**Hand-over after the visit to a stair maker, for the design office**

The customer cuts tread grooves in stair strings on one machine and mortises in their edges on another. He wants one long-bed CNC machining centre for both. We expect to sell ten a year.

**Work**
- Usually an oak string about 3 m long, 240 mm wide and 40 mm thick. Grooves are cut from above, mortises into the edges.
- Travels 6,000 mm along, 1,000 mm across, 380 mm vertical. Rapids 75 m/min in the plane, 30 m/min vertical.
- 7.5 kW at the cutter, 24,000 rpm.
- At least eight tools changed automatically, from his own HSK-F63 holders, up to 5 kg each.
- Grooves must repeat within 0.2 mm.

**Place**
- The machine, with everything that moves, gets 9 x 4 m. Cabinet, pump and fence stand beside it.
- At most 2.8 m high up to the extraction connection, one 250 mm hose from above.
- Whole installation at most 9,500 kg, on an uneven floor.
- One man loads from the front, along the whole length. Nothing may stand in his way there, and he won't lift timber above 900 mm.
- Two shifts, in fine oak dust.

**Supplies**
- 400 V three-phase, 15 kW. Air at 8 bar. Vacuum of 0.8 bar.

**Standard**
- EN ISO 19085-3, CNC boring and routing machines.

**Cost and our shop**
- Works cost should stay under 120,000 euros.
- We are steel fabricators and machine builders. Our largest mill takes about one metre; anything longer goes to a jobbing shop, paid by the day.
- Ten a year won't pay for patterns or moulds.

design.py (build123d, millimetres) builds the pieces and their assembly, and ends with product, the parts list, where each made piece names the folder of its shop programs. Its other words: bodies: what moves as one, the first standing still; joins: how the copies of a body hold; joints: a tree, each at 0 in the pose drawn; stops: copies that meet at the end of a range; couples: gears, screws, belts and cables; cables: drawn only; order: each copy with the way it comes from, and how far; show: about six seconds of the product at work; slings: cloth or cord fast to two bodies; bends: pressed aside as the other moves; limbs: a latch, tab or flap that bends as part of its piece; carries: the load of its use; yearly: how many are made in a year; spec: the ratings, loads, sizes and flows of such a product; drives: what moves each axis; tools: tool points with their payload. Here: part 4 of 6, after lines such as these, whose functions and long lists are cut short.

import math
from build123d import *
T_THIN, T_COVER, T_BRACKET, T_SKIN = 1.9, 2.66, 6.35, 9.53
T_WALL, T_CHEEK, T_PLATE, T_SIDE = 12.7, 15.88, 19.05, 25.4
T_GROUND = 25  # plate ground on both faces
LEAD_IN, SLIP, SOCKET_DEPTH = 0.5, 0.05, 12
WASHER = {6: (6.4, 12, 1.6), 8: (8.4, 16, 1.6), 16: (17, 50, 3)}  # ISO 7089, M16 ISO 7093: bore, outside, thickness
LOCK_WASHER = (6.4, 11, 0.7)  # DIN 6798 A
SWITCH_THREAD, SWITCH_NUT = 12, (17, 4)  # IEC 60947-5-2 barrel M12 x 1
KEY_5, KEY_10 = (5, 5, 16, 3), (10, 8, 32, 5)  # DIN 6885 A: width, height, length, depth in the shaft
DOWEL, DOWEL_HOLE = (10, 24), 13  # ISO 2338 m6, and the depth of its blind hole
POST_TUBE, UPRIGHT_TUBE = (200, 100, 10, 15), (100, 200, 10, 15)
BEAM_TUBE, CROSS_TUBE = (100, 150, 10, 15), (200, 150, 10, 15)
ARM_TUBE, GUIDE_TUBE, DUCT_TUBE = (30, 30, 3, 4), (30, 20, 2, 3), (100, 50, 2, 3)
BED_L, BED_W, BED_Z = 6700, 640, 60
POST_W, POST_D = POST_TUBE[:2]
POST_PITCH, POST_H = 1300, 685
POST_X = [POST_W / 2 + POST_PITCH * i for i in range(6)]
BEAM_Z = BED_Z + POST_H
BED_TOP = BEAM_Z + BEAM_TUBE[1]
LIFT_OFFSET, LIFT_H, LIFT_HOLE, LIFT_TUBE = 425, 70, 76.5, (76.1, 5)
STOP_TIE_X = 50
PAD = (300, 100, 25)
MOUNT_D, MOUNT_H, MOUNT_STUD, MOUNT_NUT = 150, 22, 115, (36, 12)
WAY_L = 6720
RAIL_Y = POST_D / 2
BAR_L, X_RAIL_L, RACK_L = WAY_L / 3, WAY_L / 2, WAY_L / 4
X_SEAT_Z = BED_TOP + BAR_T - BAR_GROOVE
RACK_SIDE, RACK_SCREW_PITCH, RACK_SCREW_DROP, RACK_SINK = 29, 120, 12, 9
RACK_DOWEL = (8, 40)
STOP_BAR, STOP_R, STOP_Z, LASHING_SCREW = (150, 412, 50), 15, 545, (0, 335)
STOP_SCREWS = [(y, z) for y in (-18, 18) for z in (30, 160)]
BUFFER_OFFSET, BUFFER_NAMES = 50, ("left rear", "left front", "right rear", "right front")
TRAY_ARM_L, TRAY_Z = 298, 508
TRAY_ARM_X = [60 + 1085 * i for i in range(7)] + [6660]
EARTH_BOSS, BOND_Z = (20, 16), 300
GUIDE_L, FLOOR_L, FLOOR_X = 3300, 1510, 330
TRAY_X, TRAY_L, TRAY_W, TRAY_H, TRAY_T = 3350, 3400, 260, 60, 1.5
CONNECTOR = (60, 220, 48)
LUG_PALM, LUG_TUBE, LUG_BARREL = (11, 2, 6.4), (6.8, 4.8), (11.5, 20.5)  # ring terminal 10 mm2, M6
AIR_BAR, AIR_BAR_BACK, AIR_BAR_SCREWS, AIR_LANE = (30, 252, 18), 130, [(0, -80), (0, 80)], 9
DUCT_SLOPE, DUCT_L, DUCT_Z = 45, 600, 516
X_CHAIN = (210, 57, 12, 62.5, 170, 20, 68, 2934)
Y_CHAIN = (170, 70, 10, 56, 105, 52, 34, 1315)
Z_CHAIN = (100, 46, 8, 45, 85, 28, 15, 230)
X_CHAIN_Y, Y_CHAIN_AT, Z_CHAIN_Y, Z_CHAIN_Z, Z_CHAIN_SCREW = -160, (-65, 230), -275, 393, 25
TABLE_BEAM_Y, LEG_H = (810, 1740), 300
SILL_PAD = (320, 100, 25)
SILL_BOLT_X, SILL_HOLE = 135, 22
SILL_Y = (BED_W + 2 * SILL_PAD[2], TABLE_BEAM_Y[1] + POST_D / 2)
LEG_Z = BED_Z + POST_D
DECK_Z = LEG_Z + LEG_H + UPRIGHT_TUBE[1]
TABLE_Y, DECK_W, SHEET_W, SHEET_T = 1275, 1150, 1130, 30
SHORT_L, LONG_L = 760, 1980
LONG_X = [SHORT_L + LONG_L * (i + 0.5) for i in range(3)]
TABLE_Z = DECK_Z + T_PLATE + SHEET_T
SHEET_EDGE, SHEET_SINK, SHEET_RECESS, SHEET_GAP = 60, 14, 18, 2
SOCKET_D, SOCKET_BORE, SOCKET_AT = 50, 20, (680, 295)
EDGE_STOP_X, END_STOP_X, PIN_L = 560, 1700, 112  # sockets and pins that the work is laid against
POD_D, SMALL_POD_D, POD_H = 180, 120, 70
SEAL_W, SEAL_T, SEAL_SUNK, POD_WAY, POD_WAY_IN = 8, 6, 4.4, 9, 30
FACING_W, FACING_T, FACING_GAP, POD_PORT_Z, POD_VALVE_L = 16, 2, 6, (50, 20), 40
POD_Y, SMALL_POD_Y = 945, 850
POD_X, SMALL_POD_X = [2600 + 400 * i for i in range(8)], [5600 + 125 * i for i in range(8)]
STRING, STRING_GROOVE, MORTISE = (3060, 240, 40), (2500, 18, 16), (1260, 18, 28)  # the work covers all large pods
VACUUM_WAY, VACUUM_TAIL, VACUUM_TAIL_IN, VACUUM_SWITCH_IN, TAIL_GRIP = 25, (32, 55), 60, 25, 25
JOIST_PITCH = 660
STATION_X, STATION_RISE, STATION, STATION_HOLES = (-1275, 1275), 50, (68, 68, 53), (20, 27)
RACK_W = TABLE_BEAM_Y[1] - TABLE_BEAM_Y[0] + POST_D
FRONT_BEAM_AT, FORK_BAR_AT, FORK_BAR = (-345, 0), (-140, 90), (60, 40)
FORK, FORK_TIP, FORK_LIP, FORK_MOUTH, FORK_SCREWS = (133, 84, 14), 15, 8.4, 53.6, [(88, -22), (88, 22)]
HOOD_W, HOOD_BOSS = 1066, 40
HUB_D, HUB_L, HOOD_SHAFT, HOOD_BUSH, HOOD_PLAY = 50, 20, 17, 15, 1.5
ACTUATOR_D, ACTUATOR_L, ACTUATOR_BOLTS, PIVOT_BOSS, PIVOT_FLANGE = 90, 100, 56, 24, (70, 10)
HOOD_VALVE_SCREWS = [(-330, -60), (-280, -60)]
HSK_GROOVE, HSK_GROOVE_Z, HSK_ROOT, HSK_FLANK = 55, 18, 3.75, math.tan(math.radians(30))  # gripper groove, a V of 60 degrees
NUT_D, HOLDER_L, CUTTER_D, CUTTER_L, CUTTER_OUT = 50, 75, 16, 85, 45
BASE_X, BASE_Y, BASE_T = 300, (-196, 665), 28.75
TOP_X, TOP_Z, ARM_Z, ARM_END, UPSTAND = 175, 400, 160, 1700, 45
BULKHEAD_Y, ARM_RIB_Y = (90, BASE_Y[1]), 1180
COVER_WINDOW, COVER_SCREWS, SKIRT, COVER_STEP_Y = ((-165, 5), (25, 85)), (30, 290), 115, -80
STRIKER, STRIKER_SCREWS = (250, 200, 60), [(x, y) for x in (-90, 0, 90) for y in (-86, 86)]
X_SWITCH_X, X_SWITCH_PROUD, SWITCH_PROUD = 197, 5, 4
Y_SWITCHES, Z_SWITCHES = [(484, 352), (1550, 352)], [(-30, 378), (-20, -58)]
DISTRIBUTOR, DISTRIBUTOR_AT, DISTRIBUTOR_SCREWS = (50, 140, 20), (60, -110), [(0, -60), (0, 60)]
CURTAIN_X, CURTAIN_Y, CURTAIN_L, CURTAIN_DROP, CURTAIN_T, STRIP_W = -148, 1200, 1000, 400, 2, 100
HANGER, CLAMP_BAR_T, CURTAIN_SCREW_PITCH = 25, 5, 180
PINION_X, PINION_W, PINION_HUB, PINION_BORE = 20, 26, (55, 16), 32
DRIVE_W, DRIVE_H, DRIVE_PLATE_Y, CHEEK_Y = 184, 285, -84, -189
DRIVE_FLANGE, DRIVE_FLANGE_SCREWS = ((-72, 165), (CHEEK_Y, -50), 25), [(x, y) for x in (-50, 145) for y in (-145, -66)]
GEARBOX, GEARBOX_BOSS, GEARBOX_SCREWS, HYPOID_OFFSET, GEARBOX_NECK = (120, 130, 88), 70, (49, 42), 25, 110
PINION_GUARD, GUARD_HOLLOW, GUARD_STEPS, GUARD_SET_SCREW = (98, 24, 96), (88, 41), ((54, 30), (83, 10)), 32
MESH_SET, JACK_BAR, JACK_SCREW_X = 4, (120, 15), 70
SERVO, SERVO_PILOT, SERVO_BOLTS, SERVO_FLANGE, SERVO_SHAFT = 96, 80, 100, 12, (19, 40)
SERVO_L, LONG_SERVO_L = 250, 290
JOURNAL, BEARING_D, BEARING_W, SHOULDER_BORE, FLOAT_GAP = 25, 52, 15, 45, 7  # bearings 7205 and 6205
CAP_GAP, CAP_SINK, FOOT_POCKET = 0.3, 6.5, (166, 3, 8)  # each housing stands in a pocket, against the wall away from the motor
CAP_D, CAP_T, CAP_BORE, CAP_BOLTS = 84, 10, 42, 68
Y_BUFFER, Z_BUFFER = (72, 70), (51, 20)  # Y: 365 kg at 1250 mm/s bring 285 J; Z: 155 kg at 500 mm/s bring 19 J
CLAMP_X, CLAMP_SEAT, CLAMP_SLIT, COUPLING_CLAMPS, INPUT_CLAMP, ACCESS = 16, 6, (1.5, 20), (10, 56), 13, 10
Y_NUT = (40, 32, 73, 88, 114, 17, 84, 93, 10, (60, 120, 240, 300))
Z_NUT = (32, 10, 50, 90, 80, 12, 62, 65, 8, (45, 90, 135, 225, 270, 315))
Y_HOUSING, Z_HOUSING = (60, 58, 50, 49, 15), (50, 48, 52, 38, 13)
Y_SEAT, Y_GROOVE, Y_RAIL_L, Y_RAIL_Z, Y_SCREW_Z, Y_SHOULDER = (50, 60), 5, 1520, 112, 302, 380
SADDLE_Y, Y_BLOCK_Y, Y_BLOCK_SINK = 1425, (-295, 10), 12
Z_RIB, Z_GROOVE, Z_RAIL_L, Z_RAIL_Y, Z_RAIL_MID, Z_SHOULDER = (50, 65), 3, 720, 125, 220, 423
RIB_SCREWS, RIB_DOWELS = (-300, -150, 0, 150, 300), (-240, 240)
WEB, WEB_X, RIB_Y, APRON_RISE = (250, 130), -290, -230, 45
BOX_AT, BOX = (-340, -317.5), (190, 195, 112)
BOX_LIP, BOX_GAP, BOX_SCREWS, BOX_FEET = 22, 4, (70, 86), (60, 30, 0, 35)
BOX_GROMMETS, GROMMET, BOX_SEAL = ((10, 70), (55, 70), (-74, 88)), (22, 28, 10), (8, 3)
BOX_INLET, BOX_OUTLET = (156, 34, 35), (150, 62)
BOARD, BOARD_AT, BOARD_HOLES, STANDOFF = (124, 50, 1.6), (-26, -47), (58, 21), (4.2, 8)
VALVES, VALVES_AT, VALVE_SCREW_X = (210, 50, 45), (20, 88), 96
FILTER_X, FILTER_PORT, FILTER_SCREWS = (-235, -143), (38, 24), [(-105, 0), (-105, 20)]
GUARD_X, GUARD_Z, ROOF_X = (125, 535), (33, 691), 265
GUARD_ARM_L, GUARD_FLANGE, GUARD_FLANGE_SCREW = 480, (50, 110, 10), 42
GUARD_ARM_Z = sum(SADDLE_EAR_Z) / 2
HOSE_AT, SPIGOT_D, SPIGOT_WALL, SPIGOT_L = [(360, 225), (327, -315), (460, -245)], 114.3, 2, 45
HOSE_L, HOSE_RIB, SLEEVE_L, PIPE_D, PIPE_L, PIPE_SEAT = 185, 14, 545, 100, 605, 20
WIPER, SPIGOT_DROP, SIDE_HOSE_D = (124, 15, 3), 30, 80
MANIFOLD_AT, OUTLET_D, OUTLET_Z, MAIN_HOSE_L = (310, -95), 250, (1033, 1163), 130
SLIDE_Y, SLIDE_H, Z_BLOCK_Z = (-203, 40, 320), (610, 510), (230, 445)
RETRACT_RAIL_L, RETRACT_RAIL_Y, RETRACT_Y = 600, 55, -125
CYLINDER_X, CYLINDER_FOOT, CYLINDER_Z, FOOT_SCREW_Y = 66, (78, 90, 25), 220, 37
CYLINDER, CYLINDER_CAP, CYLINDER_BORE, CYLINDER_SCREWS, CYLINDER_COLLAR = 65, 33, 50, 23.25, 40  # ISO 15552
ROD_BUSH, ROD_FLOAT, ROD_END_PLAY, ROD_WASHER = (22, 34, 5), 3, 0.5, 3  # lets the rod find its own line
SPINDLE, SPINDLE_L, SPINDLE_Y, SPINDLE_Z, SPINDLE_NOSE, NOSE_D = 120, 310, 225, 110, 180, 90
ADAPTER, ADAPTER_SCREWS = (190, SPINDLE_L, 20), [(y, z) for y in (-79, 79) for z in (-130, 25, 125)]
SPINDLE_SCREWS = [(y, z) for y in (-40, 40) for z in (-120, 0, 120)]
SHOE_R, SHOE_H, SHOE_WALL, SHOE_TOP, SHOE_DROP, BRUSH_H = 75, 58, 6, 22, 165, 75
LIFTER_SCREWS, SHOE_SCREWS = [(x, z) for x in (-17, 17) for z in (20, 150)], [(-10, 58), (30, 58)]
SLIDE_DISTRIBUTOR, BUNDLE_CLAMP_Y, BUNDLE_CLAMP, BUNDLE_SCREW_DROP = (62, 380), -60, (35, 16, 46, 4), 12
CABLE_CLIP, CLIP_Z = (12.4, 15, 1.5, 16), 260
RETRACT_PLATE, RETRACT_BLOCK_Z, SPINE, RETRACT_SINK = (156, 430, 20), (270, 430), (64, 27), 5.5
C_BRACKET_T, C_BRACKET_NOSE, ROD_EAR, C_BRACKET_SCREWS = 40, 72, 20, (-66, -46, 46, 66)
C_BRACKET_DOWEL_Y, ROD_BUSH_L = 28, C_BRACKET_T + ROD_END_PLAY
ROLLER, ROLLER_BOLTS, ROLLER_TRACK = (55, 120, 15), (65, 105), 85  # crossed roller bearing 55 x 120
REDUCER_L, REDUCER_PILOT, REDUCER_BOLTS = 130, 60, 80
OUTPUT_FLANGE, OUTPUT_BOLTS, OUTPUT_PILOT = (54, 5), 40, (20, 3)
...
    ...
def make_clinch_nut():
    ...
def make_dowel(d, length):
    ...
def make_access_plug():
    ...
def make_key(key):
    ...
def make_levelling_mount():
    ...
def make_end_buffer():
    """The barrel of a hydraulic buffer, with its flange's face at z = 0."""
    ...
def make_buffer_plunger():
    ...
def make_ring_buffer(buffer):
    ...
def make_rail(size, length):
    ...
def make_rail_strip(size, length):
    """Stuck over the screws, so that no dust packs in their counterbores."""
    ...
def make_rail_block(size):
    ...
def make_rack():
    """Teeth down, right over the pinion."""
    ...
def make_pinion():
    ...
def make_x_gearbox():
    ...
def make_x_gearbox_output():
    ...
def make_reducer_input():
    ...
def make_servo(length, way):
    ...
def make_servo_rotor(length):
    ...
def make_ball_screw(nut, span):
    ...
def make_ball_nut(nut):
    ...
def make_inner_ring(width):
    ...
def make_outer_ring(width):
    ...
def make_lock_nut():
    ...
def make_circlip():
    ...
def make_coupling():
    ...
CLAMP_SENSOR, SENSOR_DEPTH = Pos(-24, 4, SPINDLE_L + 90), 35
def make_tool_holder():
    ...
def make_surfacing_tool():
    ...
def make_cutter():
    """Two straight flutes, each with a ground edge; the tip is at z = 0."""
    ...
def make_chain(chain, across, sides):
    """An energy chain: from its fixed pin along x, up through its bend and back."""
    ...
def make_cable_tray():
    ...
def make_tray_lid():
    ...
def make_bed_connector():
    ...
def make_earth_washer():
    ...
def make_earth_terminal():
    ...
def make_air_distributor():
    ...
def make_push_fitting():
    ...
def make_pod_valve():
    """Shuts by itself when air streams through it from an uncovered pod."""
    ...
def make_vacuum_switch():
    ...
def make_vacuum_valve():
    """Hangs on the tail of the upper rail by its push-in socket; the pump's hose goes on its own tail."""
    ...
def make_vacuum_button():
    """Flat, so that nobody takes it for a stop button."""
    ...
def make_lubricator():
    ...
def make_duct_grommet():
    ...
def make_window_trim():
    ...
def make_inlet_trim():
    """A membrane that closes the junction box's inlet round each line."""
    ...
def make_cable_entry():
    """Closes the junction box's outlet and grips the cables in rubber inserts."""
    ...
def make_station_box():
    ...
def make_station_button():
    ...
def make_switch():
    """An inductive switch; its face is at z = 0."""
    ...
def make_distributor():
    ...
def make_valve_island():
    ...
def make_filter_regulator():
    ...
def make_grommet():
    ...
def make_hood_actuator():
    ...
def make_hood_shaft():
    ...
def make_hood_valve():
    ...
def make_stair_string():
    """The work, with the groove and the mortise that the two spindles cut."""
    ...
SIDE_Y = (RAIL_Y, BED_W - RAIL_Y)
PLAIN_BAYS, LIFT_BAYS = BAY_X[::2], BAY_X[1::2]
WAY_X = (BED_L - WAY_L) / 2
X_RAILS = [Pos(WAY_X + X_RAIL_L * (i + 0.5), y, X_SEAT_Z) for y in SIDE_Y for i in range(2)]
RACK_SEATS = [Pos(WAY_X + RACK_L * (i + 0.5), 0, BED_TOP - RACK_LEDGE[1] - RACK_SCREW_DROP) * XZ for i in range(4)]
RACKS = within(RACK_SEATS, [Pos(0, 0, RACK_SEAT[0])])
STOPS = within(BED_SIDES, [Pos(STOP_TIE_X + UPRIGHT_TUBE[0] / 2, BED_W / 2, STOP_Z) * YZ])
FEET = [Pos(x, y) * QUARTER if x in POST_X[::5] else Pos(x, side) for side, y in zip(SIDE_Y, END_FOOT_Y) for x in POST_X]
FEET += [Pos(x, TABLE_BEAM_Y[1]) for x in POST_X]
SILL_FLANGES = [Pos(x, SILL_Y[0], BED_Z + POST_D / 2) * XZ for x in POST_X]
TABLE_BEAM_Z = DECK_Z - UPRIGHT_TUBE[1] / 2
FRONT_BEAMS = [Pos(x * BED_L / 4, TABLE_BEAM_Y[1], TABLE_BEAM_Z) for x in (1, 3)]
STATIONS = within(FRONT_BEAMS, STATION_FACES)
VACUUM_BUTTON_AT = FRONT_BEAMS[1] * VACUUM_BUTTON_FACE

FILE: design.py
SHEETS = [(SHORT_L, Pos(SHORT_L / 2, TABLE_Y, DECK_Z + T_PLATE))] + [(LONG_L, Pos(x, TABLE_Y, DECK_Z + T_PLATE)) for x in LONG_X]
SILL_WASHERS = within(SILL_FLANGES, below([(-SILL_BOLT_X, 0), (SILL_BOLT_X, 0)]))
SHEET_WASHERS = [p for length, at in SHEETS for p in above(sheet_holes(length), SHEET_T - SHEET_SINK, at)]
SOCKETS = [above(sheet_sockets(length), 0, at) for length, at in SHEETS]
LARGE_PODS, SMALL_PODS = ([Pos(x, y, TABLE_Z) for x in xs] for xs, y in ((POD_X, POD_Y), (SMALL_POD_X, SMALL_POD_Y)))
POD_FACINGS = [Location(), Pos(0, 0, POD_H - FACING_T)]
POD_SEALS = [Pos(0, 0, SEAL_SUNK - SEAL_T), Pos(0, 0, POD_H - SEAL_SUNK)]  # each is squeezed by 27%
POD_FITTINGS = within(LARGE_PODS, pod_ports(POD_D)) + within(SMALL_PODS, pod_ports(SMALL_POD_D))
POD_VALVES = [rail * port for pair in zip(*VACUUM_PORTS) for rail, port in zip(VACUUM_RAILS, pair)]
VACUUM_TAILS, VACUUM_SWITCHES = ([rail * port for rail, port in zip(VACUUM_RAILS, ports)] for ports in (VACUUM_INLETS, SWITCH_PORTS))
VACUUM_VALVE_AT = VACUUM_TAILS[0] * Pos(0, 0, VACUUM_TAIL[1])
CONNECTOR_AT = Pos(TRAY_ARM_X[6], X_CHAIN_Y, TRAY_Z + TRAY_T)
AIR_BAR_AT = CONNECTOR_AT * Pos(-AIR_BAR_BACK, 0, 0)
EARTH_BOSSES = [stud(TRAY_ARM_X[-1], X_CHAIN_Y + X_CHAIN_ACROSS, TRAY_Z, UP, LEFT),
                stud(BED_L + T_WALL, SIDE_Y[1], BOND_Z, RIGHT, FRONT), stud(BED_L, TABLE_BEAM_Y[0], BOND_Z, RIGHT, REAR)]
FRAME_STUDS = within(EARTH_BOSSES, [Pos(0, 0, EARTH_BOSS[1])])
TRAY_SCREWS = within([Pos(x, X_CHAIN_Y, TRAY_Z + TRAY_T) for x in TRAY_ARM_X[4:6] + TRAY_ARM_X[-1:]], above(TRAY_HOLES))[:-1]
DUCT_MOUTH = Pos(TRAY_ARM_X[-1], -TRAY_ARM_L, DUCT_Z)
DUCT_AT = DUCT_MOUTH * Pos(0, -T_BRACKET, 0) * Rot(0, 0, -90) * Rot(0, DUCT_SLOPE, 0)
IN_FORK = Pos(0, 0, FORK_LIP / 2 + HSK_GROOVE_Z - SLIP)
RACKED_TOOLS = within(FORKS[:4] + FORKS[5:-1], [IN_FORK])
IN_SPINDLE = SPINDLE_AT * Pos(0, 0, -SPINDLE_NOSE)
CUTTER_TIP = Pos(0, 0, -HOLDER_L - CUTTER_OUT)
HOOD_VALVE = RACK_SIDES[1] * Pos(sum(x for x, _ in HOOD_VALVE_SCREWS) / 2, HOOD_VALVE_SCREWS[0][1])
NEAR_PIVOT = TOOL_RACK * Pos(0, -RACK_W / 2, 0) * XZ
HUB_OUT = Pos(0, 0, (HOOD_W - RACK_W) / 2)

JACK_PLATE = CARRIAGE * Pos(PINION_X, JACK_Y, -DRIVE_H)
JACK_TIP_Z = PINION_Z - HYPOID_OFFSET + 15 - GEARBOX[1] / 2 + DRIVE_H
CURTAIN_AT = CARRIAGE * Plane(origin=(CURTAIN_X, CURTAIN_Y, ARM_Z - HANGER / 2), x_dir=FRONT, z_dir=LEFT).location
DISTRIBUTOR_FLOOR = CARRIAGE * Pos(*DISTRIBUTOR_AT, BASE_T)
X_SWITCHES = [CARRIAGE * Pos(x, BED_W / 2, -X_SWITCH_PROUD) for x in (-X_SWITCH_X, X_SWITCH_X)]
BUFFERS = within([STRIKER_AT], BUFFER_FACES)
Y_SWITCH_AT = below(Y_SWITCHES, T_SIDE + SWITCH_PROUD, RIGHT_SIDE)
Z_SWITCH_AT = below(Z_SWITCHES, T_GROUND + SWITCH_PROUD, SADDLE_PLATE)
SLIDE_DISTRIBUTOR_AT = SLIDE_PLATE * Pos(*SLIDE_DISTRIBUTOR, T_GROUND)
CLAMP_SWITCH_AT = SPINDLE_AT * CLAMP_SENSOR * Pos(0, 0, -SENSOR_DEPTH)
Y_RAILS, Z_RAILS = within(Y_SEATS, [Pos(0, 0, Y_SEAT[1] - Y_GROOVE)]), within(Z_RIBS, [Pos(0, 0, Z_RIB[1] - Z_GROOVE)])
X_MOTOR, Y_MOTOR, Z_MOTOR = X_GEAR * X_INPUT, Y_SET * MOTOR_FACE, Z_SET * MOTOR_FACE * QUARTER
REDUCER_AT = C_UNIT * Pos(0, 0, C_BRACKET_T)
C_MOTOR = REDUCER_AT * Pos(0, 0, REDUCER_L) * FLIP
MOTOR_SCREWS = below(SERVO_HOLES, -SERVO_FLANGE)
FILTER_AT = APRON * Pos(0, 0, T_BRACKET)
MAIN_HOSE_AT = SADDLE * Pos(*MANIFOLD_AT, OUTLET_Z[1] - 30)
CRADLE_AT = C_UNIT * Pos(0, 0, CRADLE_Z)
ROD_HOLE = C_UNIT * Pos(*ROD_AT)


def screw_set_still(i, name, buffer):
    """What stands still of a ball screw set."""
    near, far = SETS[i], FAR_ENDS[i]
    return {
        "Fixed housing": [near], "Bearing cap": [near], "Floating housing": [far], "Lantern": [near * MOTOR_FACE],
        "Thrust bearing outer ring": [near * Pos(0, 0, -2 * BEARING_W)], "Floating bearing outer ring": [far * Pos(0, 0, FLOAT_GAP)],
        name: [near * Pos(0, 0, CAP_T), far * Pos(0, 0, -buffer[1])],
        "Housing screw": set_feet(i), "Cap screw": above(bolt_circle(CAP_BOLTS, 4), CAP_T - CAP_SINK, near),
        "Lantern screw": above(SERVO_HOLES, -CAP_GAP, near)}


def screw_set_turning(i):
    """What turns with a ball screw."""
    near, far = SETS[i], FAR_ENDS[i]
    return {
        "Thrust bearing inner ring": [near * Pos(0, 0, -2 * BEARING_W)], "Lock nut": [near * Pos(0, 0, -2 * BEARING_W)],
        "Floating bearing inner ring": [far * Pos(0, 0, FLOAT_GAP)], "Circlip": [far * Pos(0, 0, FLOAT_GAP + BEARING_W + 0.05)],
        "Coupling": [near * MOTOR_FACE * COUPLING_AT], "Clamp screw": within([near * MOTOR_FACE * COUPLING_AT], clamp_screws(COUPLING_CLAMPS))}


def earthed(studs):
    """The serrated washer lies under the lug, and bites into the bare steel."""
    return {"Earth washer": studs, "Earth terminal": within(studs, [Pos(0, 0, LOCK_WASHER[2])]),
            "Earth screw": within(studs, [Pos(0, 0, LUG_PALM[1] + LOCK_WASHER[2])])}


def dowels(places, proud=DOWEL[1] / 2):
    return within(places, [Pos(0, 0, proud - DOWEL[1])])


LINKS = {
    "frame": {
        "Post": [Pos(x, y, BED_Z + POST_H / 2) * UPRIGHT for y in SIDE_Y for x in POST_X],
        "Top beam": [Pos(x * BED_L / 4, y, BEAM_Z + BEAM_TUBE[1] / 2) for y in SIDE_Y for x in (1, 3)],
        "Cross member": [Pos(x, BED_W / 2, BEAM_Z + CROSS_TUBE[1] / 2) * QUARTER for x in POST_X[1:-1]],
        "Tie": [Pos(x, BED_W / 2, BED_Z + POST_D / 2) * QUARTER for x in POST_X[1:-1]],
        "End tie": [Pos(x, BED_W / 2, BED_Z + POST_D / 2) * QUARTER for x in POST_X[::5]],

        "Stop tie": within(BED_SIDES, [Pos(STOP_TIE_X, BED_W / 2, BEAM_Z - UPRIGHT_TUBE[1] / 2) * QUARTER]),
        "Girder panel": within(BED_SIDES, [Pos(x, 0, BED_Z) for x in PLAIN_BAYS]),
        "Left lift panel": within(BED_SIDES, [Pos(LIFT_BAYS[0], 0, BED_Z)]),
        "Right lift panel": within(BED_SIDES, [Pos(LIFT_BAYS[1], 0, BED_Z)]),
        "Inner plate": within(BED_SIDES, [Pos(x, POST_D, BED_Z) * XZ for x in PLAIN_BAYS]),
        "Inner lift plate": within(BED_SIDES, [Pos(LIFT_BAYS[0], POST_D, BED_Z) * XZ, Pos(LIFT_BAYS[1], POST_D - T_SKIN, BED_Z) * TURN * XZ]),
        "Lifting tube": within(BED_SIDES, [facing(LIFT_BAYS[0] - LIFT_OFFSET, 0, BED_Z + LIFT_H, FRONT)]),
        "Diaphragm": [Pos(x - T_WALL / 2, BED_W / 2, LEG_Z) * YZ for x in POST_X[1:-1]],
        "End plate": within(BED_SIDES, [Pos(-T_WALL, BED_W / 2, BED_Z) * YZ]),
        "Foot pad": within(FEET, [Pos(0, 0, BED_Z)]),
        "Levelling mount": FEET,
        "Mount nut": within(FEET, [Pos(0, 0, BED_Z - PAD[2] - MOUNT_NUT[1])]),
        "Rail bar": within(BED_SIDES, [Pos(WAY_X + BAR_L * (i + 0.5), RAIL_Y, BED_TOP) for i in range(3)]),
        "Rack seat": RACK_SEATS,
        "X rail": X_RAILS,
        "X rail screw": rail_screws(35, X_RAIL_L, X_RAILS),
        "X rail strip": [Pos(BED_L / 2, y, X_SEAT_Z) for y in SIDE_Y],
        "Rack": RACKS,
        "Rack screw": within(RACKS, above(RACK_SCREWS, RACK_SIDE - RACK_SINK)),
        "Rack dowel": within(RACKS, above(RACK_DOWELS, RACK_SIDE - RACK_DOWEL[1])),
        "End stop": STOPS,
        "Stop screw": within(STOPS, above(STOP_SCREWS + [LASHING_SCREW], STOP_BAR[2])),
        "Tray arm": [Pos(x, -TRAY_ARM_L / 2, TRAY_Z - ARM_TUBE[1] / 2) * QUARTER for x in TRAY_ARM_X],
        "Nut strip": [Pos(x, X_CHAIN_Y, TRAY_Z - ARM_TUBE[2]) * QUARTER for x in TRAY_ARM_X[3:]],
        "Chain guide": [Pos(TRAY_ARM_X[0] + (GUIDE_L - ARM_TUBE[0]) / 2, GUIDE_TUBE[0] / 2 - TRAY_ARM_L, TRAY_Z + GUIDE_TUBE[1] / 2)],
        "Tray floor": [Pos(FLOOR_X + FLOOR_L * i, X_CHAIN_Y, TRAY_Z) for i in range(2)],
        "Duct flange": [DUCT_MOUTH * XZ],
        "Supply duct": [DUCT_AT],
        "Duct grommet": [DUCT_AT * Plane(origin=(DUCT_L, 0, 0), x_dir=DOWN, z_dir=RIGHT).location],
        "Cable tray": [Pos(TRAY_X, X_CHAIN_Y, TRAY_Z)],
        "Tray lid": [Pos(TRAY_X, X_CHAIN_Y, TRAY_Z + TRAY_H)],
        "Tray screw": TRAY_SCREWS,
        "Bed connector": [CONNECTOR_AT],
        "Connector screw": above(TRAY_HOLES, CONNECTOR[2], CONNECTOR_AT),
        "Earth boss": EARTH_BOSSES,
        **earthed(FRAME_STUDS),
        "Air distributor": [AIR_BAR_AT],
        "Air distributor screw": below(AIR_BAR_SCREWS, -TRAY_T, AIR_BAR_AT),
        "Long chain screw": X_CHAIN_FEET[0],
        "Sill pad": within(SILL_FLANGES, [Pos(0, 0, SILL_PAD[2])]),
        "Sill flange": SILL_FLANGES,
        "Sill washer": SILL_WASHERS,
        "Sill bolt": within(SILL_WASHERS, [Pos(0, 0, WASHER[16][2])]),
        "Sill": [Pos(x, sum(SILL_Y) / 2, BED_Z + POST_D / 2) * QUARTER for x in POST_X],
        "Table leg": [Pos(x, y, LEG_Z + LEG_H / 2) * UPRIGHT for y in TABLE_BEAM_Y for x in POST_X],
        "Rear table beam": [Pos(x * BED_L / 4, TABLE_BEAM_Y[0], TABLE_BEAM_Z) for x in (1, 3)],
        "Front table beam": FRONT_BEAMS,
        "Tube cap": [Pos(x, SILL_Y[1], BED_Z + POST_D / 2) * TURN * XZ for x in POST_X]
        + [Plane(origin=(x, y, TABLE_BEAM_Z), x_dir=UP, z_dir=way).location for y in TABLE_BEAM_Y for x, way in ((0, LEFT), (BED_L, RIGHT))],
        "Joist": [Pos(min(POST_D + JOIST_PITCH * i, BED_L - POST_D / 2), TABLE_Y, TABLE_BEAM_Z) * QUARTER for i in range(11)],
        "Short deck": [Pos(SHORT_L / 2, TABLE_Y, DECK_Z)],
        "Long deck": [Pos(x, TABLE_Y, DECK_Z) for x in LONG_X],
        "Short sheet": [SHEETS[0][1]],
        "Long sheet": [at for _, at in SHEETS[1:]],
        "Sheet washer": SHEET_WASHERS,
        "Sheet screw": within(SHEET_WASHERS, [Pos(0, 0, WASHER[8][2])]),
        "Stop socket": sum(SOCKETS, []),
        "Stop pin": [SOCKETS[1][2], SOCKETS[2][1], SOCKETS[3][1]],
        "Vacuum rail": VACUUM_RAILS[:1],
        "Pod rail": VACUUM_RAILS[1:],
        "Vacuum cap": [rail * turn * Pos(length / 2, 0) * YZ for rail, length in zip(VACUUM_RAILS, VACUUM_L) for turn in (Location(), TURN)],
        "Vacuum tail": VACUUM_TAILS,
        "Vacuum valve": [VACUUM_VALVE_AT],
        "Vacuum switch": VACUUM_SWITCHES,
        "Vacuum button box": [VACUUM_BUTTON_AT],
        "Vacuum button": [VACUUM_BUTTON_AT * Pos(0, 0, STATION[2])],
        "Pod valve": POD_VALVES,
        "Large pod": LARGE_PODS,
        "Small pod": SMALL_PODS,
        "Large pod seal": within(LARGE_PODS, POD_SEALS),
        "Small pod seal": within(SMALL_PODS, POD_SEALS),
        "Large pod facing": within(LARGE_PODS, POD_FACINGS),
        "Small pod facing": within(SMALL_PODS, POD_FACINGS),
        "Pod fitting": POD_FITTINGS,
        "Stair string": [Pos(SHORT_L + END_STOP_X + (SOCKET_BORE + STRING[0]) / 2, POD_Y, TABLE_Z + POD_H)],
        "Stop button box": STATIONS,
        "Stop button": within(STATIONS, [Pos(0, 0, STATION[2])]),
        "Stop button screw": within(STATIONS + [VACUUM_BUTTON_AT], above(corners(*STATION_HOLES), 8)),
        "Rack side": RACK_SIDES,
        "Rack beam": [TOOL_RACK * Pos(FRONT_BEAM_AT[0], 0, FRONT_BEAM_AT[1]) * QUARTER],
        "Fork bar": [FORK_BAR_TOP],
        "Tool fork": FORKS,
        "Fork washer": within(FORKS, above(FORK_SCREWS, FORK[2])),
        "Fork screw": within(FORKS, above(FORK_SCREWS, FORK[2] + WASHER[6][2])),
        "Tool holder": RACKED_TOOLS,
        "Cutter": within(RACKED_TOOLS, [CUTTER_TIP]),
        "Surfacing tool": [FORKS[-1] * IN_FORK],
        "Hood pivot": [NEAR_PIVOT],
        "Pivot screw": below(bolt_circle(ACTUATOR_BOLTS, 4, 45), -PIVOT_FLANGE[1], NEAR_PIVOT),
        "Hood actuator": [ACTUATOR],
        "Actuator screw": below(bolt_circle(ACTUATOR_BOLTS, 4, 45), -ACTUATOR_L, ACTUATOR),
        "Hood valve": [HOOD_VALVE],
        "Hood valve screw": below(HOOD_VALVE_SCREWS, -8, RACK_SIDES[1]),
    },
    "hood": {
        "Rack hood": [TOOL_RACK * Rot(0, 0, -90)],
        "Hood cheek": HOOD_CHEEKS,
        "Hood hub": [NEAR_PIVOT * HUB_OUT, ACTUATOR * HUB_OUT],
        "Hood bush": [NEAR_PIVOT * HUB_OUT],
        "Hood actuator shaft": [ACTUATOR],
        "Hood key": [ACTUATOR * HUB_OUT * key_place(HOOD_SHAFT, KEY_5, HUB_L / 2)],
    },
    "carriage": {
        "Carriage base": [CARRIAGE],
        "Rear wall": [REAR_WALL],
        "Left side": [CARRIAGE * Pos(-TOP_X, 0, 0) * YZ],
        "Right side": [RIGHT_SIDE],
        "Arm top": [TOP_PLATE],
        "Arm floor": [CARRIAGE * Pos(0, BASE_Y[1], ARM_Z)],
        "Bulkhead": [CARRIAGE * Pos(0, y, BASE_T) * XZ for y in BULKHEAD_Y],
        "Arm rib": [CARRIAGE * Pos(0, ARM_RIB_Y, ARM_Z + T_PLATE) * XZ],
        "Arm cap": [CARRIAGE * Pos(0, ARM_END, ARM_Z + T_PLATE) * XZ],
        "Left rib": [LEFT_RIB],
        "Right rib": [RIGHT_RIB],
        "Left cover": [LEFT_SLOPE],
        "Right cover": [RIGHT_SLOPE],
        "Window trim": [LEFT_SLOPE * Pos(*[sum(span) / 2 for span in COVER_WINDOW])],
        "Cover screw": LEFT_COVER_SCREWS + RIGHT_COVER_SCREWS,
        "X block": X_BLOCKS,
        "X block screw": block_screws(35, X_BLOCKS, BASE_T),
        "Access plug": block_screws(35, X_BLOCKS[4:], TOP_Z),
        "Striker": [STRIKER_AT],
        "Striker screw": below(STRIKER_SCREWS, 13 - STRIKER[2], STRIKER_AT),
        "End buffer": BUFFERS,
        "Buffer screw": within(BUFFERS, above(BUFFER_HOLES, -9)),
        "Limit switch": X_SWITCHES + Y_SWITCH_AT,
        "Switch nut": within(X_SWITCHES, [Pos(0, 0, X_SWITCH_PROUD + BASE_T)]) + above(Y_SWITCHES, T_SIDE, RIGHT_SIDE),
        **earthed(CARRIAGE_STUDS),
        "Sensor distributor": [DISTRIBUTOR_FLOOR],
        "Distributor screw": above(DISTRIBUTOR_SCREWS, DISTRIBUTOR[2], DISTRIBUTOR_FLOOR),
        "Chain bracket": [CHAIN_BRACKET],
        "Bracket screw": CHAIN_BRACKET_BOLTS,
        "Chain screw": X_CHAIN_FEET[1] + Y_CHAIN_FEET[0],
        "X chain": [X_CHAIN_FIXED],
        "Y chain": [Y_CHAIN_FIXED],
        "Curtain hanger": [CURTAIN_AT],
        "Curtain": [CURTAIN_AT],
        "Curtain bar": [CURTAIN_AT * Pos(0, 0, CURTAIN_T)],
        "Curtain screw": above(row(CURTAIN_L, CURTAIN_SCREW_PITCH), CURTAIN_T + CLAMP_BAR_T, CURTAIN_AT),
        "Drive flange": [CARRIAGE],
        "Drive flange screw": below(DRIVE_FLANGE_SCREWS, -DRIVE_FLANGE[2], CARRIAGE),
        "Drive plate": [CARRIAGE * Pos(PINION_X, DRIVE_PLATE_Y) * XZ],
        "Drive cheek": [CARRIAGE * Pos(PINION_X, CHEEK_Y) * XZ],
        "Jack plate": [JACK_PLATE],
        "Jack plate screw": below(JACK_SCREWS, -JACK_BAR[1], JACK_PLATE),
        "Jack screw": [JACK_PLATE * Pos(0, 0, JACK_TIP_Z - 110) * FLIP],
        "Jack nut": [JACK_PLATE * Pos(0, 0, -JACK_BAR[1]) * FLIP],
        "X gearbox": [X_GEAR],
        "Gearbox washer": above(corners(*GEARBOX_SCREWS), T_CHEEK, X_GEAR),
        "Gearbox screw": above(corners(*GEARBOX_SCREWS), T_CHEEK + WASHER[8][2], X_GEAR),
        "Pinion guard": [X_GEAR],
        "Guard set screw": [X_GEAR * GUARD_SCREW * Pos(0, 0, 12 - (PINION_GUARD[0] - GEARBOX_BOSS) / 2)],
        "Lubricator": [X_GEAR * LUBRICATOR_PORT],
        "X servo": [X_MOTOR],
        "Y servo": [Y_MOTOR],
        "Motor screw": within([X_MOTOR, Y_MOTOR], MOTOR_SCREWS),
        "Y rail seat": Y_SEATS,
        "Y rail": Y_RAILS,
        "Y rail screw": rail_screws(30, Y_RAIL_L, Y_RAILS),
        "Y rail strip": Y_RAILS,
        **screw_set_still(0, "Y buffer", Y_BUFFER),
    },
    **{f"{side} plunger": {"Buffer plunger": [buffer]} for side, buffer in zip(BUFFER_NAMES, BUFFERS)},
    "x pinion": {
        "X gearbox output": [X_GEAR],
        "Pinion": [X_GEAR * Pos(0, 0, PINION_OUT)],
        "Pinion key": [X_GEAR * key_place(PINION_BORE, KEY_10, PINION_OUT - PINION_HUB[1] / 2)],
    },
    "x rotor": {"X servo rotor": [X_MOTOR], "X gearbox input": [X_MOTOR], "Clamp screw": within([X_MOTOR], clamp_screws([INPUT_CLAMP]))},
    "y screw": {"Y ball screw": [Y_SET], "Y servo rotor": [Y_MOTOR], **screw_set_turning(0)},
    "saddle": {
        "Saddle": [SADDLE_PLATE],
        "Y block": Y_BLOCKS,
        "Y block screw": block_screws(30, Y_BLOCKS, T_GROUND - Y_BLOCK_SINK),
        "Dowel": dowels(Y_BLOCK_PINS + RIB_PINS),
        "Y ball nut": [Y_NUT_AT],
        "Y nut housing": [Y_NUT_AT],
        "Y nut screw": below(nut_holes(Y_NUT), -Y_NUT[5], Y_NUT_AT),
        "Nut housing screw": within(within([Y_NUT_AT], housing_feet(Y_HOUSING)), [Pos(0, 0, T_GROUND - 9)]),
        "Z rail rib": Z_RIBS,
        "Rib screw": within(Z_RIBS, below([(x, 0) for x in RIB_SCREWS], 11 - T_GROUND)),
        "Z rail": Z_RAILS,
        "Z rail screw": rail_screws(25, Z_RAIL_L, Z_RAILS),
        "Z rail strip": Z_RAILS,
        **screw_set_still(1, "Ring buffer", Z_BUFFER),
        "Z servo": [Z_MOTOR],
        "Motor screw": within([Z_MOTOR], MOTOR_SCREWS),
        "Limit switch": Z_SWITCH_AT,
        "Switch nut": below(Z_SWITCHES, 0, SADDLE_PLATE),
        **earthed(SADDLE_STUDS),
        "Shelf": [SHELF],
        "Apron": [APRON],
        "Shelf web": [SHELF_TOP * Pos(-T_BRACKET - WEB[0] / 2, RIB_Y, -T_BRACKET - WEB[1] / 2) * XZ],
        "Bracket screw": SHELF_BOLTS,
        "Junction box": [BOX_FLOOR],
        "Box screw": BOX_BOLTS,
        "Inlet trim": [BOX_FLOOR * Pos(0, BOX[1] / 2, BOX_INLET[2]) * XZ],
        "Clinch nut": below(corners(*BOX_SCREWS), BOX[2] - T_COVER, BOX_FLOOR),
        "Cable entry": [ENTRY_AT],
        "Entry screw": ENTRY_BOLTS,
        "Junction lid": [BOX_FLOOR * QUARTER],
        "Lid seal": [BOX_FLOOR * turn * Pos(T_THIN - BOX[0] / 2, 0) * YZ for turn in (Location(), TURN)],
        "Lid screw": above(corners(*BOX_SCREWS), BOX[2] + T_THIN, BOX_FLOOR),
        "Grommet": [BOX_FLOOR * facing(x, -BOX[1] / 2, z, REAR) for x, z in BOX_GROMMETS],
        "Standoff": above(BOARD_FEET, 0, BOX_FLOOR),
        "IO board": [BOX_FLOOR * Pos(*BOARD_AT, STANDOFF[1])],
        "Board screw": above(BOARD_FEET, STANDOFF[1] + BOARD[2], BOX_FLOOR),
        "Valve island": [VALVE_ISLAND],
        "Valve screw": above(VALVE_HOLES, VALVES[2] / 3, VALVE_ISLAND),
        "Filter regulator": [FILTER_AT],
        "Filter screw": above(FILTER_SCREWS, 3, FILTER_AT),
        "Chain anchor": [ANCHOR_AT],
        "Anchor screw": ANCHOR_BOLTS,
        "Z chain": [Z_CHAIN_FIXED],
        "Chain screw": Y_CHAIN_FEET[1] + Z_CHAIN_FEET[0],
        "Guard flange": GUARD_FLANGES,
        "Guard flange screw": within(GUARD_FLANGES, above(GUARD_FLANGE_HOLES, GUARD_FLANGE[2])),
        "Guard arm": [SADDLE * Pos(GUARD_ARM_X, y, GUARD_ARM_Z) * turn for y, turn in zip(GUARD_ARM_Y, (Location(), FLIP))],
        "Mast": [MAST],
        "Mast stay": [STAY_AT],
        "Guard": [GUARD],
        "Guard screw": ARM_SCREWS + MAST_SCREWS,
        "Lube pump": [PUMP_AT],
        "Pump screw": PUMP_BOLTS,
        "Guard roof": [ROOF],
        "Suction sleeve": [SLEEVE_FOOT],
        "Pipe wiper": [SLEEVE_FOOT],
        "Hose spigot": above(HOSE_AT[1:], GUARD_Z[1] - SPIGOT_DROP, SADDLE),
        "Suction gate": GATES,
        "Branch hose": HOSES,
        "Branch clip": within(HOSES, [Pos(0, 0, 6), Pos(0, 0, HOSE_L - 18)]),
        "Manifold": [MANIFOLD],
        "Manifold screw": MANIFOLD_BOLTS,
        "Main hose": [MAIN_HOSE_AT],
        "Main clip": [MAIN_HOSE_AT * Pos(0, 0, 6)],
    },
    "z screw": {"Z ball screw": [Z_SET], "Z servo rotor": [Z_MOTOR], **screw_set_turning(1)},

    "slide": {
        "Z slide": [SLIDE_PLATE],
        "Z block": Z_BLOCKS,
        "Z block screw": block_screws(25, Z_BLOCKS, T_GROUND - 7),
        "Dowel": dowels(Z_BLOCK_PINS + ADAPTER_PINS + SPINDLE_PINS) + dowels(RAIL_PINS, 4),
        "Z ball nut": [Z_NUT_AT],
        "Z nut housing": [Z_NUT_AT],
        "Z nut screw": below(nut_holes(Z_NUT), -Z_NUT[5], Z_NUT_AT),
        "Nut housing screw": within(within([Z_NUT_AT], housing_feet(Z_HOUSING)), [Pos(0, 0, T_GROUND - 9)]),
        "Chain carrier": [CARRIER_AT],
        "Carrier screw": CARRIER_BOLTS,
        "Chain screw": Z_CHAIN_FEET[1],
        "Retract rail": RETRACT_RAILS,
        "Retract rail screw": rail_screws(20, RETRACT_RAIL_L, RETRACT_RAILS),
        "Cylinder foot": [CYLINDER_AT],
        "Cylinder foot screw": below(FOOT_BOLTS, 9, SLIDE_PLATE),
        "Retract cylinder": [CYLINDER_AT],
        "Cylinder screw": below(corners(CYLINDER_SCREWS, CYLINDER_SCREWS), 9 - CYLINDER_FOOT[2], CYLINDER_AT),
        "Spindle adapter": [ADAPTER_AT],
        "Adapter screw": above(ADAPTER_SCREWS, ADAPTER[2], ADAPTER_AT),
        "Main spindle": [SPINDLE_AT],
        "Limit switch": [CLAMP_SWITCH_AT],
        "Switch nut": [SPINDLE_AT * CLAMP_SENSOR],
        "Sensor distributor": [SLIDE_DISTRIBUTOR_AT],
        "Distributor screw": above(DISTRIBUTOR_SCREWS, DISTRIBUTOR[2], SLIDE_DISTRIBUTOR_AT),
        "Bundle clamp": [SLIDE * Pos(0, BUNDLE_CLAMP_Y, SLIDE_H[0])],
        "Bundle screw": below([BUNDLE_SCREW], -BUNDLE_CLAMP[3], SLIDE_PLATE),
        **earthed(SLIDE_STUDS),
        "Spindle screw": below(SPINDLE_SCREWS, 9, ADAPTER_AT),
        "Shoe cylinder": [LIFTER_AT],
        "Shoe cylinder screw": within([LIFTER_AT], LIFTER_BOLTS),
    },
    "shoe": {
        "Shoe rod": [LIFTER_AT],
        "Dust shoe": [SHOE],
        "Shoe screw": below(SHOE_SCREWS, -SHOE_TOP, SHOE),
        "Suction pipe": [SHOE * Pos(SHOE_L, 0, -PIPE_SEAT)],
        "Brush": [SHOE * Pos(0, 0, -SHOE_H)],
    },
    "main shaft": {"Main spindle shaft": [SPINDLE_AT], "Tool holder": [IN_SPINDLE], "Cutter": [IN_SPINDLE * CUTTER_TIP]},
    "c unit": {
        "Retract plate": [RETRACT_BACK],
        "Retract block": RETRACT_BLOCKS,
        "Retract block screw": block_screws(20, RETRACT_BLOCKS, RETRACT_PLATE[2] - RETRACT_SINK),
        "C bracket": [C_UNIT],
        "C bracket screw": below(C_BRACKET_HOLES, 9, C_UNIT),
        "Piston rod": [CYLINDER_AT],
        "Rod bush": [ROD_HOLE],
        "Rod washer": [ROD_HOLE * Pos(0, 0, ROD_BUSH_L)],
        "Rod nut": [ROD_HOLE * Pos(0, 0, ROD_BUSH_L + ROD_WASHER)],
        "Dowel": dowels(C_BRACKET_PINS),
        "Cable clip": [CLIP_AT],
        "Clip screw": [CLIP_AT * Pos(0, 0, 2 * CABLE_CLIP[2])],
        "C reducer": [REDUCER_AT],
        "Reducer screw": below(bolt_circle(REDUCER_BOLTS, 4, 45), ROLLER[2] + 9, C_UNIT),
        "C servo": [C_MOTOR],
        "Motor screw": within([C_MOTOR], MOTOR_SCREWS),
        "C bearing outer ring": [C_UNIT],
        "C bearing screw": below(bolt_circle(ROLLER_BOLTS[1], 8, 22.5), 5.4, C_UNIT),
    },
    "c rotor": {"C servo rotor": [C_MOTOR], "C reducer input": [C_MOTOR], "Clamp screw": within([C_MOTOR], clamp_screws([INPUT_CLAMP]))},
    "c head": {
        "C reducer output": [REDUCER_AT],
        "C hub": [C_UNIT],
        "C spacer": [C_UNIT * Pos(0, 0, C_HUB[3])],
        "C hub screw": below(bolt_circle(OUTPUT_BOLTS, 8, 22.5), 7 - C_HUB[1] - C_HUB_PILOT[1], C_UNIT),
        "C bearing inner ring": [C_UNIT],
        "Cradle": [CRADLE_AT],
        "Cradle screw": below(bolt_circle(ROLLER_BOLTS[0], 8, 22.5), 6, CRADLE_AT),
        "Side spindle": [SIDE_SPINDLE_AT],
        "Side spindle screw": above(corners(*CRADLE_SCREWS), CRADLE[2] - 9, CRADLE_AT),
        "Side hood": CUPS,
        "Side hood screw": within(CUPS, above(bolt_circle(CUP_BOLTS, 4, 45), CUP_BACK)),
        "Side brush": within(CUPS, [Pos(0, 0, CUP_H) * FLIP]),
        "Rear elbow": ELBOWS[:1],
        "Front elbow": ELBOWS[1:],
    },
    "side shaft": {"Side spindle shaft": [SIDE_SPINDLE_AT], "Side cutter": within(CUPS, [Pos(0, 0, SIDE_OUT) * FLIP])},
}

PLACES, COPIES, WHERE = {}, {}, {}
for link, parts in LINKS.items():
    for name, places in parts.items():
        first = len(PLACES.setdefault(name, []))
        PLACES[name] += places
        COPIES[link, name] = [f"{name}-{first + i + 1}" for i in range(len(places))]
        WHERE.update(zip(COPIES[link, name], places))

# Socket screws are of class 12.9. All screws on the carriage, the head and the rack go in with medium thread locker.
SCREWS = {
    "X rail screw": ("ISO4762", 8, 30), "Rack screw": ("ISO4762", 8, 30), "Stop screw": ("ISO4017", 12, 65), "Buffer screw": ("ISO4762", 8, 20),
    "Air distributor screw": ("ISO7380", 6, 12), "Earth screw": ("ISO4762", 6, 16), "Long chain screw": ("ISO7380", 6, 16),
    "Guard set screw": ("ISO4026", 5, 12), "Entry screw": ("ISO4762", 6, 70), "Anchor screw": ("ISO7380", 6, 14), "Bundle screw": ("ISO7380", 5, 12),
    "Tray screw": ("ISO7380", 6, 12), "Connector screw": ("ISO4762", 6, 60), "Chain screw": ("ISO7380", 6, 12),
    "Sill bolt": ("ISO4017", 16, 45), "Sheet screw": ("ISO4762", 8, 30), "Stop button screw": ("ISO4762", 4, 16),
    "Fork screw": ("ISO4762", 6, 25), "Pivot screw": ("ISO4762", 6, 20), "Actuator screw": ("ISO4762", 6, 110),
    "Hood valve screw": ("ISO4762", 6, 20), "Cover screw": ("ISO7380", 6, 16), "X block screw": ("ISO4762", 10, 45),
    "Striker screw": ("ISO4762", 12, 70), "Distributor screw": ("ISO4762", 5, 30), "Bracket screw": ("ISO4762", 8, 20),
    "Curtain screw": ("ISO7380", 6, 20), "Drive flange screw": ("ISO4762", 12, 45), "Jack plate screw": ("ISO4762", 8, 30),
    "Jack screw": ("ISO4017", 12, 110), "Gearbox screw": ("ISO4017", 8, 30), "Motor screw": ("ISO4762", 6, 25),
    "Y rail screw": ("ISO4762", 8, 30), "Housing screw": ("ISO4762", 8, 50), "Cap screw": ("ISO4762", 6, 20),
    "Lantern screw": ("ISO4762", 6, 55), "Y block screw": ("ISO4762", 8, 22), "Y nut screw": ("ISO4762", 10, 35),
    "Nut housing screw": ("ISO4762", 8, 30), "Rib screw": ("ISO4762", 10, 35), "Z rail screw": ("ISO4762", 6, 25),
    "Box screw": ("ISO7380", 6, 10), "Lid screw": ("ISO7380", 5, 8), "Board screw": ("ISO4762", 3, 6),
    "Valve screw": ("ISO4762", 6, 22), "Filter screw": ("ISO7380", 6, 10), "Guard flange screw": ("ISO4762", 8, 25),
    "Guard screw": ("ISO7380", 6, 12), "Pump screw": ("ISO7380", 6, 12), "Manifold screw": ("ISO4762", 8, 25), "Clamp screw": ("ISO4762", 5, 16),
    "Z block screw": ("ISO4762", 6, 25), "Z nut screw": ("ISO4762", 8, 25), "Carrier screw": ("ISO4762", 6, 16),
    "Retract rail screw": ("ISO4762", 5, 20), "Cylinder foot screw": ("ISO4762", 8, 30), "Cylinder screw": ("ISO4762", 8, 30),
    "Adapter screw": ("ISO4762", 8, 35), "Spindle screw": ("ISO4762", 8, 25), "Shoe screw": ("ISO4762", 6, 30),
    "Retract block screw": ("ISO4762", 5, 20), "C bracket screw": ("ISO4762", 8, 50), "Reducer screw": ("ISO4762", 6, 30),
    "C bearing screw": ("ISO4762", 5, 20), "Cradle screw": ("ISO4762", 5, 30), "Side spindle screw": ("ISO4762", 8, 20),
    "C hub screw": ("ISO4762", 6, 50), "Side hood screw": ("ISO4762", 5, 20), "Shoe cylinder screw": ("ISO4762", 5, 40), "Clip screw": ("ISO7380", 5, 12),
}


def copies(name, piece=None):
    piece = piece or make_screw(*SCREWS[name])
    return [place * piece for place in PLACES[name]]


if __name__ == "__main__":
    assembly = Compound(children=[
        *copies("Post", make_post()),  # Post
        *copies("Top beam", make_top_beam()),  # Top beam
        *copies("Cross member", make_cross_member()),  # Cross member
        *copies("Tie", make_tie()),  # Tie
        *copies("End tie", make_end_tie()),  # End tie
        *copies("Stop tie", make_stop_tie()),  # Stop tie
        *copies("Girder panel", make_girder_panel()),  # Girder panel
        *copies("Left lift panel", make_left_lift_panel()),  # Left lift panel
        *copies("Right lift panel", make_right_lift_panel()),  # Right lift panel
        *copies("Inner plate", make_inner_plate()),  # Inner plate
        *copies("Inner lift plate", make_inner_lift_plate()),  # Inner lift plate
        *copies("Lifting tube", make_lifting_tube()),  # Lifting tube
        *copies("Diaphragm", make_diaphragm()),  # Diaphragm
        *copies("End plate", make_end_plate()),  # End plate
        *copies("Foot pad", make_foot_pad()),  # Foot pad
        *copies("Levelling mount", make_levelling_mount()),  # Levelling mount
        *copies("Mount nut", make_nut(24, *MOUNT_NUT)),  # Mount nut
        *copies("Rail bar", make_rail_bar()),  # Rail bar
        *copies("Rack seat", make_rack_seat()),  # Rack seat
        *copies("X rail", make_rail(35, X_RAIL_L)),  # X rail
        *copies("X rail screw"),  # X rail screw
        *copies("X rail strip", make_rail_strip(35, WAY_L)),  # X rail strip
        *copies("Rack", make_rack()),  # Rack
        *copies("Rack screw"),  # Rack screw
        *copies("Rack dowel", make_dowel(*RACK_DOWEL)),  # Rack dowel
        *copies("End stop", make_end_stop()),  # End stop
        *copies("Stop screw"),  # Stop screw
        *copies("Tray arm", make_tray_arm()),  # Tray arm
        *copies("Nut strip", make_nut_strip()),  # Nut strip
        *copies("Chain guide", make_chain_guide()),  # Chain guide
        *copies("Tray floor", make_tray_floor()),  # Tray floor
        *copies("Duct flange", make_duct_flange()),  # Duct flange
        *copies("Supply duct", make_supply_duct()),  # Supply duct
        *copies("Duct grommet", make_duct_grommet()),  # Duct grommet
        *copies("Cable tray", make_cable_tray()),  # Cable tray
        *copies("Tray lid", make_tray_lid()),  # Tray lid
        *copies("Tray screw"),  # Tray screw
        *copies("Bed connector", make_bed_connector()),  # Bed connector
        *copies("Connector screw"),  # Connector screw
        *copies("Earth boss", make_earth_boss()),  # Earth boss
        *copies("Earth terminal", make_earth_terminal()),  # Earth terminal
        *copies("Earth washer", make_earth_washer()),  # Earth washer
        *copies("Earth screw"),  # Earth screw
        *copies("Air distributor", make_air_distributor()),  # Air distributor
        *copies("Air distributor screw"),  # Air distributor screw
        *copies("Long chain screw"),  # Long chain screw
        *copies("Sill pad", make_sill_pad()),  # Sill pad
        *copies("Sill flange", make_sill_flange()),  # Sill flange
        *copies("Sill washer", make_washer(16)),  # Sill washer
        *copies("Sill bolt"),  # Sill bolt
        *copies("Sill", make_sill()),  # Sill
        *copies("Table leg", make_table_leg()),  # Table leg
        *copies("Rear table beam", make_rear_table_beam()),  # Rear table beam
        *copies("Front table beam", make_front_table_beam()),  # Front table beam
        *copies("Tube cap", make_tube_cap()),  # Tube cap
        *copies("Joist", make_joist()),  # Joist
        *copies("Short deck", make_short_deck()),  # Short deck
        *copies("Long deck", make_long_deck()),  # Long deck
        *copies("Short sheet", make_short_sheet()),  # Short sheet
        *copies("Long sheet", make_long_sheet()),  # Long sheet
        *copies("Sheet washer", make_washer(8)),  # Sheet washer
        *copies("Sheet screw"),  # Sheet screw
        *copies("Stop socket", make_stop_socket()),  # Stop socket
        *copies("Stop pin", make_stop_pin()),  # Stop pin
        *copies("Vacuum rail", make_vacuum_rail()),  # Vacuum rail
        *copies("Pod rail", make_pod_rail()),  # Pod rail
        *copies("Vacuum cap", make_vacuum_cap()),  # Vacuum cap
        *copies("Vacuum tail", make_vacuum_tail()),  # Vacuum tail
        *copies("Vacuum valve", make_vacuum_valve()),  # Vacuum valve
        *copies("Vacuum switch", make_vacuum_switch()),  # Vacuum switch
        *copies("Vacuum button box", make_station_box()),  # Vacuum button box
        *copies("Vacuum button", make_vacuum_button()),  # Vacuum button
        *copies("Pod valve", make_pod_valve()),  # Pod valve
        *copies("Large pod", make_large_pod()),  # Large pod
        *copies("Small pod", make_small_pod()),  # Small pod
        *copies("Large pod seal", make_large_pod_seal()),  # Large pod seal
        *copies("Small pod seal", make_small_pod_seal()),  # Small pod seal
        *copies("Large pod facing", make_large_pod_facing()),  # Large pod facing
        *copies("Small pod facing", make_small_pod_facing()),  # Small pod facing
        *copies("Pod fitting", make_push_fitting()),  # Pod fitting
        *copies("Stair string", make_stair_string()),  # Stair string
        *copies("Stop button box", make_station_box()),  # Stop button box
        *copies("Stop button", make_station_button()),  # Stop button
        *copies("Stop button screw"),  # Stop button screw
        *copies("Rack side", make_rack_side()),  # Rack side
        *copies("Rack beam", make_rack_beam()),  # Rack beam
        *copies("Fork bar", make_fork_bar()),  # Fork bar
        *copies("Tool fork", make_tool_fork()),  # Tool fork
        *copies("Fork washer", make_washer(6)),  # Fork washer
        *copies("Fork screw"),  # Fork screw
        *copies("Tool holder", make_tool_holder()),  # Tool holder
        *copies("Cutter", make_cutter()),  # Cutter
        *copies("Surfacing tool", make_surfacing_tool()),  # Surfacing tool
        *copies("Hood pivot", make_hood_pivot()),  # Hood pivot
        *copies("Pivot screw"),  # Pivot screw
        *copies("Hood actuator", make_hood_actuator()),  # Hood actuator
        *copies("Actuator screw"),  # Actuator screw
        *copies("Hood valve", make_hood_valve()),  # Hood valve
        *copies("Hood valve screw"),  # Hood valve screw
        *copies("Rack hood", make_rack_hood()),  # Rack hood
        *copies("Hood cheek", make_hood_cheek()),  # Hood cheek
        *copies("Hood hub", make_hood_hub()),  # Hood hub
        *copies("Hood bush", make_pipe(HOOD_SHAFT + 0.08, (HOOD_SHAFT + 0.08 - HOOD_BUSH) / 2, HUB_L)),  # Hood bush
        *copies("Hood actuator shaft", make_hood_shaft()),  # Hood actuator shaft
        *copies("Hood key", make_key(KEY_5)),  # Hood key
        *copies("Carriage base", make_carriage_base()),  # Carriage base
        *copies("Rear wall", make_rear_wall()),  # Rear wall
        *copies("Left side", make_left_side()),  # Left side
        *copies("Right side", make_right_side()),  # Right side
        *copies("Arm top", make_arm_top()),  # Arm top
        *copies("Arm floor", make_arm_floor()),  # Arm floor
        *copies("Bulkhead", make_bulkhead()),  # Bulkhead
        *copies("Arm rib", make_arm_rib()),  # Arm rib
        *copies("Arm cap", make_arm_cap()),  # Arm cap
        *copies("Left rib", make_left_rib()),  # Left rib
        *copies("Right rib", make_right_rib()),  # Right rib
        *copies("Left cover", make_left_cover()),  # Left cover
        *copies("Right cover", make_right_cover()),  # Right cover
        *copies("Window trim", make_window_trim()),  # Window trim
        *copies("Cover screw"),  # Cover screw
        *copies("X block", make_rail_block(35)),  # X block
        *copies("X block screw"),  # X block screw
        *copies("Access plug", make_access_plug()),  # Access plug
        *copies("Striker", make_striker()),  # Striker
        *copies("Striker screw"),  # Striker screw
        *copies("End buffer", make_end_buffer()),  # End buffer
        *copies("Buffer screw"),  # Buffer screw
        *copies("Buffer plunger", make_buffer_plunger()),  # Buffer plunger
        *copies("Limit switch", make_switch()),  # Limit switch
        *copies("Switch nut", make_nut(SWITCH_THREAD, *SWITCH_NUT)),  # Switch nut
        *copies("Sensor distributor", make_distributor()),  # Sensor distributor
        *copies("Distributor screw"),  # Distributor screw
        *copies("Chain bracket", make_chain_bracket()),  # Chain bracket
        *copies("Bracket screw"),  # Bracket screw
        *copies("Chain screw"),  # Chain screw
        *copies("X chain", make_chain(X_CHAIN, X_CHAIN_ACROSS, (-1, -1))),  # X chain
        *copies("Y chain", make_chain(Y_CHAIN, Y_CHAIN_ACROSS, (-1, -1))),  # Y chain
        *copies("Curtain hanger", make_curtain_hanger()),  # Curtain hanger
        *copies("Curtain", make_curtain()),  # Curtain
        *copies("Curtain bar", make_curtain_bar()),  # Curtain bar
        *copies("Curtain screw"),  # Curtain screw
        *copies("Drive flange", make_drive_flange()),  # Drive flange
        *copies("Drive flange screw"),  # Drive flange screw
        *copies("Drive plate", make_drive_plate()),  # Drive plate
        *copies("Drive cheek", make_drive_cheek()),  # Drive cheek
        *copies("Jack plate", make_jack_plate()),  # Jack plate
        *copies("Jack plate screw"),  # Jack plate screw
        *copies("Jack screw"),  # Jack screw
        *copies("Jack nut", make_nut(12, 18, 10.8)),  # Jack nut
        *copies("X gearbox", make_x_gearbox()),  # X gearbox
        *copies("Gearbox washer", make_washer(8)),  # Gearbox washer
        *copies("Gearbox screw"),  # Gearbox screw
        *copies("Pinion guard", make_pinion_guard()),  # Pinion guard
        *copies("Guard set screw"),  # Guard set screw
        *copies("Lubricator", make_lubricator()),  # Lubricator
        *copies("X servo", make_servo(SERVO_L, 1)),  # X servo
        *copies("Y servo", make_servo(LONG_SERVO_L, 1)),  # Y servo
        *copies("Motor screw"),  # Motor screw
        *copies("Y rail seat", make_y_rail_seat()),  # Y rail seat
        *copies("Y rail", make_rail(30, Y_RAIL_L)),  # Y rail
        *copies("Y rail screw"),  # Y rail screw
        *copies("Y rail strip", make_rail_strip(30, Y_RAIL_L)),  # Y rail strip
        *copies("Fixed housing", make_fixed_housing()),  # Fixed housing
        *copies("Bearing cap", make_bearing_cap()),  # Bearing cap
        *copies("Floating housing", make_floating_housing()),  # Floating housing
        *copies("Lantern", make_lantern()),  # Lantern
        *copies("Thrust bearing outer ring", make_outer_ring(2 * BEARING_W)),  # Thrust bearing outer ring
        *copies("Floating bearing outer ring", make_outer_ring(BEARING_W)),  # Floating bearing outer ring
        *copies("Ring buffer", make_ring_buffer(Z_BUFFER)),  # Ring buffer
        *copies("Y buffer", make_ring_buffer(Y_BUFFER)),  # Y buffer
        *copies("Housing screw"),  # Housing screw
        *copies("Cap screw"),  # Cap screw
        *copies("Lantern screw"),  # Lantern screw
        *copies("X gearbox output", make_x_gearbox_output()),  # X gearbox output
        *copies("Pinion", make_pinion()),  # Pinion
        *copies("Pinion key", make_key(KEY_10)),  # Pinion key
        *copies("X servo rotor", make_servo_rotor(SERVO_L)),  # X servo rotor
        *copies("X gearbox input", make_reducer_input()),  # X gearbox input
        *copies("Clamp screw"),  # Clamp screw
        *copies("Y ball screw", make_ball_screw(Y_NUT, Y_SPAN)),  # Y ball screw
        *copies("Y servo rotor", make_servo_rotor(LONG_SERVO_L)),  # Y servo rotor
        *copies("Thrust bearing inner ring", make_inner_ring(2 * BEARING_W)),  # Thrust bearing inner ring
        *copies("Lock nut", make_lock_nut()),  # Lock nut
        *copies("Floating bearing inner ring", make_inner_ring(BEARING_W)),  # Floating bearing inner ring
        *copies("Circlip", make_circlip()),  # Circlip
        *copies("Coupling", make_coupling()),  # Coupling
        *copies("Saddle", make_saddle()),  # Saddle
        *copies("Y block", make_rail_block(30)),  # Y block
        *copies("Y block screw"),  # Y block screw
        *copies("Dowel", make_dowel(*DOWEL)),  # Dowel
        *copies("Y ball nut", make_ball_nut(Y_NUT)),  # Y ball nut
        *copies("Y nut housing", make_y_nut_housing()),  # Y nut housing
        *copies("Y nut screw"),  # Y nut screw
        *copies("Nut housing screw"),  # Nut housing screw
        *copies("Z rail rib", make_z_rail_rib()),  # Z rail rib
        *copies("Rib screw"),  # Rib screw
        *copies("Z rail", make_rail(25, Z_RAIL_L)),  # Z rail
        *copies("Z rail screw"),  # Z rail screw
        *copies("Z rail strip", make_rail_strip(25, Z_RAIL_L)),  # Z rail strip
        *copies("Z servo", make_servo(LONG_SERVO_L, 1)),  # Z servo
        *copies("Shelf", make_shelf()),  # Shelf
        *copies("Apron", make_apron()),  # Apron
        *copies("Shelf web", make_shelf_web()),  # Shelf web
        *copies("Junction box", make_junction_box()),  # Junction box
        *copies("Box screw"),  # Box screw
        *copies("Inlet trim", make_inlet_trim()),  # Inlet trim
        *copies("Clinch nut", make_clinch_nut()),  # Clinch nut
        *copies("Cable entry", make_cable_entry()),  # Cable entry
        *copies("Entry screw"),  # Entry screw
        *copies("Junction lid", make_junction_lid()),  # Junction lid
        *copies("Lid seal", make_lid_seal()),  # Lid seal
        *copies("Lid screw"),  # Lid screw
        *copies("Grommet", make_grommet()),  # Grommet
        *copies("Standoff", make_pipe(STANDOFF[0], (STANDOFF[0] - 3) / 2, STANDOFF[1])),  # Standoff
        *copies("IO board", make_io_board()),  # IO board
        *copies("Board screw"),  # Board screw
        *copies("Valve island", make_valve_island()),  # Valve island
        *copies("Valve screw"),  # Valve screw
        *copies("Filter regulator", make_filter_regulator()),  # Filter regulator
        *copies("Filter screw"),  # Filter screw
        *copies("Chain anchor", make_chain_anchor()),  # Chain anchor
        *copies("Anchor screw"),  # Anchor screw
        *copies("Z chain", make_chain(Z_CHAIN, Z_CHAIN_SCREW, (1, 1))),  # Z chain
        *copies("Guard flange", make_guard_flange()),  # Guard flange
        *copies("Guard flange screw"),  # Guard flange screw
        *copies("Guard arm", make_guard_arm()),  # Guard arm
